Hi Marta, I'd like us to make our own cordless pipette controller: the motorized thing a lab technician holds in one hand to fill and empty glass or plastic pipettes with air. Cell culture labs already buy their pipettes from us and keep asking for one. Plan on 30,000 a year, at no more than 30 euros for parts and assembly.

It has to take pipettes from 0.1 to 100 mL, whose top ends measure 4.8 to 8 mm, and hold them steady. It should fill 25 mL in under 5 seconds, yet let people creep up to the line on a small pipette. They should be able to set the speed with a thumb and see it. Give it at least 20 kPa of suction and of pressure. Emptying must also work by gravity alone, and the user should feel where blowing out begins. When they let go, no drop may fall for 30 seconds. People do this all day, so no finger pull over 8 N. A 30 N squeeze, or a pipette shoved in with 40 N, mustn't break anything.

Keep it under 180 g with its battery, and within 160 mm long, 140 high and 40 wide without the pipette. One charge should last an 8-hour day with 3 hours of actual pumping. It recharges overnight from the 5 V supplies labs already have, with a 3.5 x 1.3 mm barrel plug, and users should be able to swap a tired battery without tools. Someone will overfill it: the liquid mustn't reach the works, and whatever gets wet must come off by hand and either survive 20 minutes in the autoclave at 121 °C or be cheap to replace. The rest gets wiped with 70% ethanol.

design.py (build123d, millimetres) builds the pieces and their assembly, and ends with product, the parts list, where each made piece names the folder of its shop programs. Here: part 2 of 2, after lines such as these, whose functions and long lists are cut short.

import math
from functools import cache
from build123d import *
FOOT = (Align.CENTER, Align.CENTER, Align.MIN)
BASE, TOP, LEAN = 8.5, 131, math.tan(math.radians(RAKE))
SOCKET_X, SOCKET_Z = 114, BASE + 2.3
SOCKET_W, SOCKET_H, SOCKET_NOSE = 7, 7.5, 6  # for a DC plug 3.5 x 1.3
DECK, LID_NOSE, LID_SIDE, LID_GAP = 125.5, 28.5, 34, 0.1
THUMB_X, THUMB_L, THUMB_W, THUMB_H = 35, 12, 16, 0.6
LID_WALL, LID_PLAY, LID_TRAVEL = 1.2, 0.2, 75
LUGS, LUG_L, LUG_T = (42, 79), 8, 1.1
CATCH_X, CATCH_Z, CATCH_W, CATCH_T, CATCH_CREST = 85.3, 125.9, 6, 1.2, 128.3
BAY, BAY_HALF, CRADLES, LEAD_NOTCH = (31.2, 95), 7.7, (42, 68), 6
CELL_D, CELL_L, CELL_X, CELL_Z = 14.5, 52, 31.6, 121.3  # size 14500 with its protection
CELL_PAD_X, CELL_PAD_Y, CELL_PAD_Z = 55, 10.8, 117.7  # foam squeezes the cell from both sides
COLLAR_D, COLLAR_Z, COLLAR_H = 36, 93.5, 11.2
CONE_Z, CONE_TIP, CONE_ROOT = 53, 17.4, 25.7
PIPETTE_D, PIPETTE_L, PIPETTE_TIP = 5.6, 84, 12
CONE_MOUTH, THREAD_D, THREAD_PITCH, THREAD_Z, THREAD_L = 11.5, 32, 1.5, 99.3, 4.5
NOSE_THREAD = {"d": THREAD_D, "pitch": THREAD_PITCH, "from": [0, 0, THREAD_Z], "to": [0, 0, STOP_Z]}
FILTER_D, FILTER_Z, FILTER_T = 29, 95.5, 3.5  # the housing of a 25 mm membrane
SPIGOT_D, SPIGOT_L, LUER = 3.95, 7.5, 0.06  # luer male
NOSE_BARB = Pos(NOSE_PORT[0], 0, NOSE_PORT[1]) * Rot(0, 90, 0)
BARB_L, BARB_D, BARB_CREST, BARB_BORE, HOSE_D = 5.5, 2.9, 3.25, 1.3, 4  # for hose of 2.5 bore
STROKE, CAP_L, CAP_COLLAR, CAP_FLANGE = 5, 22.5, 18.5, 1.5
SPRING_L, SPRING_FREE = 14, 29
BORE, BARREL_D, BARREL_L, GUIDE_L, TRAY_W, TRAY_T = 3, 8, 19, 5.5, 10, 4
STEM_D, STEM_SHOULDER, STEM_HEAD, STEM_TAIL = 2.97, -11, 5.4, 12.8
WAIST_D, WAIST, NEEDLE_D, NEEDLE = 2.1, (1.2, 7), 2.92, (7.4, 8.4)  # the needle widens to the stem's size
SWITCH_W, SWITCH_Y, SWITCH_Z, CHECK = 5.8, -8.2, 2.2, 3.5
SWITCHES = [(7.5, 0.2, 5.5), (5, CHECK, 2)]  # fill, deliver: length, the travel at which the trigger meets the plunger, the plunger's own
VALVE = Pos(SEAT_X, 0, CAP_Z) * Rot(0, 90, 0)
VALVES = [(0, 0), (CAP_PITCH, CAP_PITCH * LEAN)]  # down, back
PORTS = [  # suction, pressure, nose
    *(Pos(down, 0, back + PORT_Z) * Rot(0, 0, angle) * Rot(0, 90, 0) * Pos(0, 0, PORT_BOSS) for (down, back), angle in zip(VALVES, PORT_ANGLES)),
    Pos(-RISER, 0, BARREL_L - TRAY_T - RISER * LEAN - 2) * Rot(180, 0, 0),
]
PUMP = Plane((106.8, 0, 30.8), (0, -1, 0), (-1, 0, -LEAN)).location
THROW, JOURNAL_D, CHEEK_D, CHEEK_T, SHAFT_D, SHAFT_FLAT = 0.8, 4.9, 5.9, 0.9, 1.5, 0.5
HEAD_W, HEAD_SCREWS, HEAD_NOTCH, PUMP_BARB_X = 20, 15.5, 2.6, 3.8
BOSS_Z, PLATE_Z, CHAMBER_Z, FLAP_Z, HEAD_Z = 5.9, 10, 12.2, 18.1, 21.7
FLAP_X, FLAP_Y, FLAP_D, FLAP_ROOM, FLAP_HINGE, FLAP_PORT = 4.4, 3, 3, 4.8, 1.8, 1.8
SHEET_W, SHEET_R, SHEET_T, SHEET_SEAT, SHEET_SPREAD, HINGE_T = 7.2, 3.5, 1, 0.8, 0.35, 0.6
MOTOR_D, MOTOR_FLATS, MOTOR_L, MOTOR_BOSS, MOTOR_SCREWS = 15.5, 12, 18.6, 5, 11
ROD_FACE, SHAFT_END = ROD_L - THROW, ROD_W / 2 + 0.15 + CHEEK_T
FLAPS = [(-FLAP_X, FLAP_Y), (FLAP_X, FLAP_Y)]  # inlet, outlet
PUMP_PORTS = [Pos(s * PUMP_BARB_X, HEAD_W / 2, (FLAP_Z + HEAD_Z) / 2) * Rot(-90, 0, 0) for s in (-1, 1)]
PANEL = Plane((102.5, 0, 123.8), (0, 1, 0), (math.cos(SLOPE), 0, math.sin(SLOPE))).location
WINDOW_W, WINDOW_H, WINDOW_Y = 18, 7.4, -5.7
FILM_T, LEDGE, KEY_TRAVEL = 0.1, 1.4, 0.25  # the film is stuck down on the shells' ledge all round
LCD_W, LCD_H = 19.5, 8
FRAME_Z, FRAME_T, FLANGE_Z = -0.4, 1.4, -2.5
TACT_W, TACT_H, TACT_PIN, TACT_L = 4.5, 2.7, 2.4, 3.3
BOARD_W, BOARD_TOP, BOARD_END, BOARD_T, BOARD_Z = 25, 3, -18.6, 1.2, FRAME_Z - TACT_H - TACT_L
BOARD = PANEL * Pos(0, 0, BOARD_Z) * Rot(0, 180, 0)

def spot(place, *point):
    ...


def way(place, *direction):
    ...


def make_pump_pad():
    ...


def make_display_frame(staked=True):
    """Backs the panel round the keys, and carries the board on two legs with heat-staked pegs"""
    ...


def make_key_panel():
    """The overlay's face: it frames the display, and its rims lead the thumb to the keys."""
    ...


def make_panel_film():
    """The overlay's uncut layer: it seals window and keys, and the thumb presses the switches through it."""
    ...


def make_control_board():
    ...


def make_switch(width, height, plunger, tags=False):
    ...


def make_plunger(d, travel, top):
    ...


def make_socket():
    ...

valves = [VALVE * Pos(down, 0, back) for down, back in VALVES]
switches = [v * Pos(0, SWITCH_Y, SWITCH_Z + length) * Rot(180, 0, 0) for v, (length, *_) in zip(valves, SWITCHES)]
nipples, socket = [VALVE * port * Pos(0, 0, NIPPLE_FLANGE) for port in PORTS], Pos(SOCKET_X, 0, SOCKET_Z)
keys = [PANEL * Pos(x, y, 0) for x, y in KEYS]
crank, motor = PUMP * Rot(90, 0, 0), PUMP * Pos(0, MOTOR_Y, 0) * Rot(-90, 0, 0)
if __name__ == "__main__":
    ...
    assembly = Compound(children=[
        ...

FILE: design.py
        *[PUMP * Pos(0, 0, (PLATE_Z + HEAD_Z) / 2) * Rot(0, a, 0) * Pos(0, 0, HEAD_W / 2 - 0.75) * make_pump_pad() for a in (90, -90)],  # Pump pad
        PANEL * make_display_frame(),  # Display frame-1
        PANEL * Pos(0, 0, FRAME_Z) * make_panel_film(),  # Panel film-1
        PANEL * Pos(0, 0, FRAME_Z + FILM_T) * make_key_panel(),  # Key panel-1
        BOARD * make_control_board(),  # Control board-1
        PANEL * Pos(0, WINDOW_Y, BOARD_Z) * Box(LCD_W, LCD_H, FRAME_Z - BOARD_Z, align=FOOT),  # Display-1
        *[k * Pos(0, 0, BOARD_Z) * make_switch(TACT_W, TACT_H, TACT_PIN) for k in keys],  # Key switch
        *[k * Pos(0, 0, BOARD_Z) * make_plunger(TACT_PIN, KEY_TRAVEL, TACT_H + TACT_L) for k in keys],  # Key switch plunger
        socket * make_socket(),  # Charging socket-1
    ])

    def made(name, material, finish, **more):
        return {name: {"folder": name.lower().replace(" ", "_"), "material": material, "finish": finish, **more}}

    def put(what, side=None, travel=0):
        return {"put": what if isinstance(what, list) else [what], **({"from": side, "travel": travel} if travel else {})}

    def copies(name, count):
        return [f"{name}-{n + 1}" for n in range(count)]

    def hose(name, after, start, end, *run):
        ends = {key: {"on": copy, "by": "fitting", "at": spot(port, 0, 0, 0.5), "out": way(port, 0, 0, 1)} for key, (copy, port) in zip("ab", (start, end))}
        return {"name": name, "after": after, "ends": ends, "runs": [["a", *run, "b"]],
                "cables": [{"kind": "silicone hose, 2.5 bore", "d": HOSE_D, "from": "a", "to": "b"}]}

    def tags(copy, place, height, pitch):
        return {"on": copy, "by": "solder", "at": spot(place, 0, 0, height), "out": way(place, 0, 0, 1), "row": way(place, 1, 0, 0), "pitch": pitch}

    def act(name, joint, start, end, grip, at, by, curve):
        return {"act": name, "joint": joint, "from": start, "to": end, "grip": grip, "at": at, "hold": "Left shell-1", "by": by, "curve": curve,
                "source": "worked"}

    def trigger(joint, n, name, *curve):
        """The spring gives 3.7 N and 0.25 N/mm; the deliver switch is a second stop."""
        by = [f"Return spring-{n}", "the spring of the trigger switch"]
        return act(name, joint, 0, curve[-1][0], f"Trigger cap-{n}", spot(valves[n - 1], 0, 0, 0.8 - CAP_L - STROKE), by, [[0, 3.7], *curve])

    back, down, right, left = Vector(1, 0, 0), Vector(0, 0, -1), Vector(0, 1, 0), Vector(0, -1, 0)
    shaft, front, outward = way(PUMP, 0, 1, 0), way(PUMP, 0, 0, 1), way(PANEL, 0, 0, 1)
    triggers, unscrewed, collar = ("fill", "deliver"), 360 * THREAD_L / THREAD_PITCH, [0, -COLLAR_D / 2, COLLAR_Z + COLLAR_H / 2]
    suction, pressure, nose = (spot(n, 0, 0, 4) for n in nipples)
    vent, inserted = spot(valves[1], 0, BORE / 2 + 0.35, 0.5 - GUIDE_L), PIPETTE_L - CONE_Z
    pair = {"by": "JST PH 2", "at": [CELL_PAD_X, -6.5, 109], "row": right}
    white, blue, sky, black = "#f2f2f0 plastic", "#62a8cf plastic", "#9fd0ea plastic", "black plastic"
    pom = "acetal (POM)"
    motor_name = "DC motor 030, 3.7 V 0.8 W, with varistor ring"
    detector = "detector switch 5.8 x 5.8 with long over-travel, closes at 0.4 of 5.5 mm, 0.4 N, 12 V 0.1 A"
    push = "momentary push switch 5.8 x 5.8, 2 mm travel, 2 N, 12 V 0.1 A"
    tact = "tactile switch 4.5 x 4.5 x 6, 1.6 N, 12 V 50 mA"
    product = {
        "name": "Motorized pipette controller",
        "yearly": 30000,
        "stands": False,
        "pieces": {
            **made("Left shell", "ABS", white), **made("Right shell", "ABS", white), **made("Battery lid", "ABS", sky),
            **made("Nose mount", pom, white, threads=[{**NOSE_THREAD, "male": True}]),
            **made("Nose cone", "PP", blue, threads=[{**NOSE_THREAD, "male": False}]),
            **made("Filter gasket", "silicone", "white rubber"), **made("Pipette adapter", "silicone", "white rubber"),
            **made("Valve block", pom, black), **made("Valve cover", pom, white),  # the laser welds through the natural cover
            **made("Trigger cap", "PP", blue),
            **made("Hose nipple", "brass C360", "brass"), **made("Valve stem", "brass C360", "brass"),
            **made("Return spring", "stainless steel 304", "stainless steel"),
            **made("Pump bracket", "ABS", black), **made("Eccentric", pom, white), **made("Pump rod", "PA6", white),
            **made("Diaphragm", "silicone", "black rubber"), **made("Flap sheet", "silicone", "white rubber"),
            **made("Chamber plate", "ABS", black), **made("Pump cover", pom, black), **made("Pump pad", "foam", "dark grey foam"),
            **made("Cell pad", "foam", "dark grey foam", folder="pump_pad"), **made("Control board", "FR4", "green"),
            **made("Display frame", "ABS", sky, set=True), **made("Key panel", "PET", sky), **made("Panel film", "PET", "clear", flexible=True),
            "Shell screw": {"bought": "TAPPING 2.2x13"}, "Pump screw": {"bought": "TAPPING 2.2x13"}, "Diaphragm screw": {"bought": "TAPPING 2.2x6.5"},
            "Diaphragm washer": {"bought": "ISO7089 M2.5"},
            "Motor screw": {"bought": "ISO7045 M1.6x3"},  # ordered with a locking patch
            "O-ring": {"bought": "O-ring 2 x 1, NBR 50 Shore A, with silicone grease", "material": "rubber NBR", "finish": "black rubber"},
            "Battery": {"bought": "lithium-ion cell 14500, 3.6 V 1000 mAh, with protection board, PTC thermistor, pull tab and lead",
                        "finish": "blue plastic", "grams": 21},
            "Filter": {"bought": "hydrophobic disc filter, 25 mm PTFE membrane 0.45 um, two luer cones", "material": "PP", "finish": white, "grams": 2},
            "Pipette": {"bought": "serological pipette", "material": "PS", "finish": "clear", "grams": 1, "prop": True},
            "Motor": {"bought": motor_name, "finish": "zinc steel", "grams": 11,
                      "threads": [{"male": False, "d": 1.6, "pitch": 0.35, "from": [s * MOTOR_SCREWS / 2, 0, 0], "to": [s * MOTOR_SCREWS / 2, 0, 2]}
                                  for s in (-1, 1)]},
            "Motor shaft": {"bought": motor_name, "finish": "steel", "grams": 0.2},
            "Fill switch": {"bought": detector, "finish": black, "grams": 0.5}, "Fill switch plunger": {"bought": detector, "finish": white, "grams": 0.1},
            "Deliver switch": {"bought": push, "finish": black, "grams": 0.4}, "Deliver switch plunger": {"bought": push, "finish": white, "grams": 0.1},
            "Key switch": {"bought": tact, "finish": black, "grams": 0.2}, "Key switch plunger": {"bought": tact, "finish": white, "grams": 0.05},
            "Display": {"bought": "backlit segment LCD module 19.5 x 8, I2C, 3.3 V 0.02 W", "finish": black, "grams": 1.5},
            "Charging socket": {"bought": "DC socket 3.5 x 1.3, 5 V 1 A", "finish": black, "grams": 0.8},
        },
        "bodies": {
            "housing": ["Left shell-1"],
            "fill trigger": ["Trigger cap-1", "Valve stem-1", "O-ring-1"], "deliver trigger": ["Trigger cap-2", "Valve stem-2", "O-ring-2"],
            "fill plunger": ["Fill switch plunger-1"], "deliver plunger": ["Deliver switch plunger-1"],
            "slower key": ["Key switch plunger-1"], "faster key": ["Key switch plunger-2"],
            "crank": ["Motor shaft-1", *copies("Eccentric", 2)], "rod": ["Pump rod-1", "Diaphragm washer-1", "Diaphragm screw-1"],
            "cone": ["Nose cone-1", "Pipette adapter-1"], "pipette": ["Pipette-1"], "filter": ["Filter-1"], "lid": ["Battery lid-1"],
        },
        "joins": [
            ["Valve cover-1", "Valve block-1", "weld"], ["Filter gasket-1", "Nose mount-1", "snap"],
            ["Display-1", "Control board-1", "solder"], ["Display frame-1", "Control board-1", "stake"],
            *[["Panel film-1", c, "glue"] for c in ("Key panel-1", "Display frame-1", "Left shell-1", "Right shell-1")],
            *[[n, "Valve block-1", "press"] for n in copies("Hose nipple", 3)],
            ["Cell pad-1", "Left shell-1", "glue"], ["Cell pad-2", "Right shell-1", "glue"],
            *[j for n in (1, 2) for j in ([f"Trigger cap-{n}", f"Valve stem-{n}", "press"], [f"Pump pad-{n}", "Chamber plate-1", "glue"],
                                          [f"Eccentric-{n}", "Motor shaft-1", "press"], [f"Key switch-{n}", "Control board-1", "solder"])],
        ],
        "joints": [
            *[{"name": t, "type": "slide", "on": "housing", "moves": f"{t} trigger", "at": v.position, "axis": back, "range": [0, STROKE]}
              for t, v in zip(triggers, valves)],
            *[{"name": f"{t} switch", "type": "slide", "on": "housing", "moves": f"{t} plunger", "at": s.position, "axis": back,
               "range": [0, travel]} for t, s, (*_, travel) in zip(triggers, switches, SWITCHES)],
            *[{"name": n, "type": "slide", "on": "housing", "moves": f"{n} key", "at": k.position, "axis": -outward, "range": [0, KEY_TRAVEL]}
              for n, k in zip(("slower", "faster"), keys)],
            {"name": "pump", "type": "hinge", "on": "housing", "moves": "crank", "at": PUMP.position, "axis": shaft},
            {"name": "big end", "type": "hinge", "on": "crank", "moves": "rod", "at": spot(PUMP, 0, 0, -THROW), "axis": shaft},
            {"name": "nose", "type": "screw", "on": "housing", "moves": "cone", "at": [0, 0, THREAD_Z], "axis": down, "pitch": THREAD_PITCH,
             "range": [0, unscrewed], "comes_out": True},
            {"name": "pipette", "type": "slide", "on": "cone", "moves": "pipette", "at": [0, 0, PIPETTE_L], "axis": down, "range": [0, inserted],
             "loose": True, "holds_by": ["Pipette adapter-1", "Pipette-1"]},
            {"name": "filter", "type": "slide", "on": "housing", "moves": "filter", "at": [0, 0, FILTER_Z], "axis": down, "range": [0, SPIGOT_L + 1],
             "comes_out": True, "after": {"nose": unscrewed}, "holds_by": ["Filter gasket-1", "Filter-1"]},
            {"name": "lid", "type": "slide", "on": "housing", "moves": "lid", "at": [LUGS[0], 0, DECK], "axis": back, "range": [0, LID_TRAVEL],
             "comes_out": True, "holds_by": ["Battery lid-1", "Right shell-1"]},
        ],
        "stops": [{"joint": t, "at": at, "between": [f"{piece}-{n}", "Valve block-1"]}
                  for n, t in enumerate(triggers, 1) for at, piece in ((0, "Valve stem"), (STROKE, "Trigger cap"))]
                 + [{"joint": "nose", "at": 0, "between": ["Nose cone-1", "Nose mount-1"]}],
        "loops": [{"between": ["housing", "rod"], "type": "slot", "at": spot(PUMP, 0, 0, ROD_FACE), "axis": shaft, "along": front}],
        "followers": [{"joint": f"{t} switch", "between": [f"{t.title()} switch plunger-1", f"Trigger cap-{n}"], "toward": -1}
                      for n, t in enumerate(triggers, 1)]
                     + [{"joint": "lid catch", "between": ["lid catch", "Battery lid-1"], "toward": -1}],
        "limbs": [{"name": "lid catch", "of": "Right shell-1", "box": [[CATCH_X - 0.5, -0.5, CATCH_Z - 0.2], [BAY[1], CATCH_W + 0.5, CATCH_CREST + 0.3]],
                   "at": [BAY[1], CATCH_W / 2, CATCH_Z + CATCH_T / 2], "axis": left, "range": [0, 6]},
                  *[{"name": name, "of": "Flap sheet-1", "box": [[x - FLAP_D / 2 - 0.7, -FLAP_D / 2 - 0.1, -0.1],
                                                                 [x + FLAP_D / 2 + 0.7, FLAP_D / 2 + 0.1, SHEET_T + 0.1]],
                     "at": spot(PUMP, x / 2, y, FLAP_Z - SHEET_SEAT / 2), "axis": -shaft, "range": [0, 12]}
                    for name, (x, y) in zip(("inlet flap", "outlet flap"), FLAPS)]],
        "bends": [["Diaphragm-1", c] for c in ("Pump rod-1", "Diaphragm washer-1", "Diaphragm screw-1")],
        "springs": [{"copy": f"Return spring-{n}", "from": ["housing", v.position], "to": [f"{t} trigger", spot(v, 0, 0, -SPRING_L)]}
                    for n, (t, v) in enumerate(zip(triggers, valves), 1)],
        "order": [
            {"group": "piston", "steps": [put("Pump rod-1"), *[put(c, front, 10) for c in ("Diaphragm-1", "Diaphragm washer-1", "Diaphragm screw-1")],
                                          put("Eccentric-1", -shaft, 10), put("Eccentric-2", shaft, 10)]},
            # The shaft is pressed in by its rear end, with the eccentrics on an anvil whose sprung pin lines them up
            {"group": "pump", "steps": [
                put("Pump bracket-1"), put("@piston", front, 20), put(["Motor-1", "Motor shaft-1"], shaft, 20), put(copies("Motor screw", 2), -shaft, 20),
                *[put(c, front, 15) for c in ("Chamber plate-1", "Flap sheet-1", "Pump cover-1", copies("Pump screw", 4))], put("Pump pad-1", left, 10),
                put("Pump pad-2", right, 10)]},
            *[{"group": f"{t} stem", "steps": [put(f"Valve stem-{n}"), put(f"O-ring-{n}", -back, 32)]} for n, t in enumerate(triggers, 1)],
            # An anvil backs the stems' heads through the open gallery while the caps are pressed home
            {"group": "valve", "steps": [
                put("Valve block-1"), *[put(f"Hose nipple-{n}", way(VALVE * p, 0, 0, 1), 10) for n, p in enumerate(PORTS, 1)],
                *[put(f"@{t} stem", back, 40) for t in triggers], *[put(copies(c, 2), -back, 25) for c in ("Return spring", "Trigger cap")],
                put("Valve cover-1", back, 10)]},
            {"group": "display", "steps": [put("Control board-1"), put("Display-1", outward, 10),
                                           *[put([f"Key switch-{n}", f"Key switch plunger-{n}"], outward, 10) for n in (1, 2)],
                                           put("Display frame-1", outward, 15)]},
            {"group": "right half", "steps": [put("Right shell-1"), put("Cell pad-2", left, 20)]},
            {"group": "overlay", "steps": [put("Key panel-1"), put("Panel film-1", -outward, 5)]},
            put("Left shell-1"), put("Cell pad-1", right, 20),
            *[put([f"{t.title()} switch-1", f"{t.title()} switch plunger-1"], right, 25) for t in triggers],
            *[put(c, right, 35) for c in ("Charging socket-1", "@pump", "@valve", "Nose mount-1", "@display", "@right half", copies("Shell screw", 5))],
            put("@overlay", outward, 5), put("Filter gasket-1", down, 20), put("Filter-1", down, 20),
            {"group": "nose", "steps": [put("Nose cone-1"), put("Pipette adapter-1", -down, 55)]},
            put("@nose", down, 20), put("Battery-1", -down, 25), put("Battery lid-1", back, 80), put("Pipette-1", down, 35),
        ],
        "harnesses": [
            hose("Nose hose", "Nose mount-1", ("Nose mount-1", NOSE_BARB), ("Hose nipple-3", nipples[2]), 71, [42, 0, 108.5]),
            hose("Suction hose", "@valve", ("Hose nipple-1", nipples[0]), ("Pump cover-1", PUMP * PUMP_PORTS[0]), 51, [82.5, 10.5, 62]),
            hose("Pressure hose", "@valve", ("Hose nipple-2", nipples[1]), ("Pump cover-1", PUMP * PUMP_PORTS[1]), 25),
            {"name": "Grip", "after": "Charging socket-1",
             "ends": {"board": {"board": "Control board-1", "ref": "J2", "after": "@display"},
                      **{t: tags(f"{t.title()} switch-1", s * Rot(180, 0, 0), 2.5, 2) for t, s in zip(triggers, switches)},
                      "motor": {**tags("Motor-1", motor, MOTOR_L + 2, MOTOR_SCREWS), "after": "@pump"},
                      "socket": tags("Charging socket-1", socket, SOCKET_H + 2.5, 4)},
             "holds": {"y1": {"at": [88.5, -9, 94], "along": -shaft}, "y2": {"at": [93, -9, 71], "along": -shaft},
                       "g1": {"by": "glue", "on": "Left shell-1", "at": [86, -12.3, 81], "along": down},
                       "g2": {"by": "glue", "on": "Left shell-1", "at": [102, -12.3, 43], "along": -shaft}},
             "runs": [["board", 24, "y1"], ["y1", 9.5, "fill"], ["y1", 15, "g1", 15, "y2"], ["y2", 6, "deliver"], ["y2", 24, "motor"],
                      ["y2", 31, "g2", 31, "socket"]],
             "wires": [["VIN", "board.1", "socket.1", "AWG28 red", 0.3], ["GND", "board.2", "socket.2", "AWG28 black", 0.3],
                       ["TRIG", "board.3", "fill.1", "AWG30 yellow", 0.01], ["GND", "board.4", "fill.2", "AWG30 black", 0.01],
                       ["TRIG", "fill.1", "deliver.1", "AWG30 yellow", 0.01], ["GND", "fill.2", "deliver.2", "AWG30 black", 0.01],
                       ["VBAT", "board.5", "motor.1", "AWG28 red", 0.3], ["MOTOR", "board.6", "motor.2", "AWG28 blue", 0.3]]},
            # The plug pair lies under the cell, and comes up out of the bay with it
            {"name": "Battery tail", "after": "@display",
             "ends": {"board": {"board": "Control board-1", "ref": "J1"}, "pair": {**pair, "out": back, "mates": "Battery lead.pair"}},
             "holds": {"g": {"by": "glue", "on": "Left shell-1", "at": [86.2, -7, 116.5], "along": [-1, -0.3, -1]}},
             "runs": [["board", 13, [89, -3, 121], "g", 32, [76, -8, 111], "pair"]],
             "wires": [["VBAT", "pair.1", "board.1", "AWG28 red", 0.4], ["GND", "pair.2", "board.2", "AWG28 black", 0.4]]},
            {"name": "Battery lead", "after": "Battery-1",
             "ends": {"cell": {"on": "Battery-1", "by": "lead", "at": [CELL_X, 0, CELL_Z - 2], "out": -back, "row": right, "pitch": 1.2},
                      "pair": {**pair, "out": -back, "mates": "Battery tail.pair"}},
             "runs": [["cell", 40, [26, -2, 116], [33, -6, 110.5], "pair"]],
             "wires": [["VBAT", "cell.1", "pair.1", "AWG28 red", 0.4], ["GND", "cell.2", "pair.2", "AWG28 black", 0.4]]},
        ],
        "tolerances": {  # the gap round the needle sets the slowest flow
            "Valve stem": {"features": [{"at": [STEM_D / 2, 0, NEEDLE[1] + 1], "size": "js7", "ra": 0.4}]},
            "Valve block": {"features": [{"at": [x + BORE / 2, 0, z + NEEDLE[1] + 1], "size": "H7"} for x, z in VALVES]},
        },
        "spec": {
            "size": [141, 36, 123], "grams": 145, "volts": 3.6, "watts": 0.8, "rpm": 5000, "range_c": [5, 40],
            "run_hours": 8,
            "mates": [["Pipette adapter-1", "nose"]],
            # Only an overfill wets these. Cone and adapter are autoclaved, the filter is replaced, the rest is wiped
            "wetted": ["Pipette adapter-1", "Nose cone-1", "Filter-1"], "meets": ["water", "ethanol", "autoclave"],
            "flows": [{"of": "air", "bar": 0.2, "in": a, "out": b, "open": {t: travel}, "shut": {t: 0}, "bore": 0.7}
                      for t, travel, a, b in (("fill", STROKE, nose, suction), ("deliver", CHECK, vent, nose), ("deliver", STROKE, pressure, nose))],
            "loads": [{"joint": t, "newtons": 30} for t in triggers] + [{"on": "Nose cone-1", "newtons": 40, "way": -down, "at": [0, 0, CONE_Z]}],
            "acts": [
                act("push pipette in", "pipette", inserted, 0, "Pipette-1", [0, 0, 35], [["Pipette adapter-1", "Pipette-1"]],
                    [[inserted, 0], [10, 0], [8.5, 3], [2.7, 3], [0, 6]]),
                act("key press", "faster", 0, KEY_TRAVEL, "Key switch plunger-2", spot(keys[1], 0, 0, FRAME_Z),
                    ["the dome of the key switch", "the film over it"], [[0, 0], [0.15, 2.2], [0.2, 1.9], [KEY_TRAVEL, 3]]),
                trigger("fill", 1, "fill the pipette", [0.6, 4.1], [STROKE, 5.3]), trigger("deliver", 2, "drain by gravity", [CHECK, 4.6]),
                trigger("deliver", 2, "blow out", [CHECK, 4.6], [CHECK + 0.2, 5.7], [STROKE, 6.9]),
                act("pull pipette out", "pipette", 0, inserted, "Pipette-1", [0, 0, 35], [["Pipette adapter-1", "Pipette-1"]],
                    [[0, 5], [2.7, 3], [8.5, 3], [10, 0], [inserted, 0]]),
                act("unscrew nose cone", "nose", 0, unscrewed, "Nose cone-1", collar, [["Pipette adapter-1", "Filter-1"]],
                    [[0, 350], [140, 20], [unscrewed, 10]]),
                act("pull filter out", "filter", 0, SPIGOT_L + 1, "Filter-1", [0, -FILTER_D / 2, FILTER_Z + FILTER_T / 2], [["Filter gasket-1", "Filter-1"]],
                    [[0, 6], [SPIGOT_L, 0], [SPIGOT_L + 1, 0]]),
                act("screw nose cone on", "nose", unscrewed, 0, "Nose cone-1", collar, [["Pipette adapter-1", "Filter-1"]],
                    [[unscrewed, 10], [140, 20], [0, 500]]),
                act("slide battery lid off", "lid", 0, LID_TRAVEL, "Battery lid-1", [THUMB_X + 4, 0, TOP + THUMB_H], [["Battery lid-1", "Right shell-1"]],
                    [[0, 0], [0.9, 8], [1.3, 2.5], [2.6, 2.5], [3.2, -1], [4, 0.2], [LID_TRAVEL, 0.1]]),
                {"act": "plug charger in", "mate": "DC plug 3.5 x 1.3", "grip": "Left shell-1", "at": [SOCKET_X, 0, BASE], "hold": "Left shell-1",
                 "by": ["the contact springs of the socket"], "curve": [[0, 0], [3, 8], [7, 6]], "source": "worked"},
            ],
        },
        "show": [
            {"move": {"faster": KEY_TRAVEL}, "seconds": 0.3}, {"move": {"faster": 0}, "seconds": 0.3},
            {"move": {"fill": STROKE}, "seconds": 0.6}, {"move": {"pump": 1440}, "seconds": 1.3, "steady": True}, {"move": {"fill": 0}, "seconds": 0.5},
            {"move": {"deliver": CHECK}, "seconds": 0.9},
            {"move": {"deliver": STROKE}, "seconds": 0.4}, {"move": {"pump": 2520}, "seconds": 1, "steady": True}, {"move": {"deliver": 0}, "seconds": 0.5},
        ],
    }
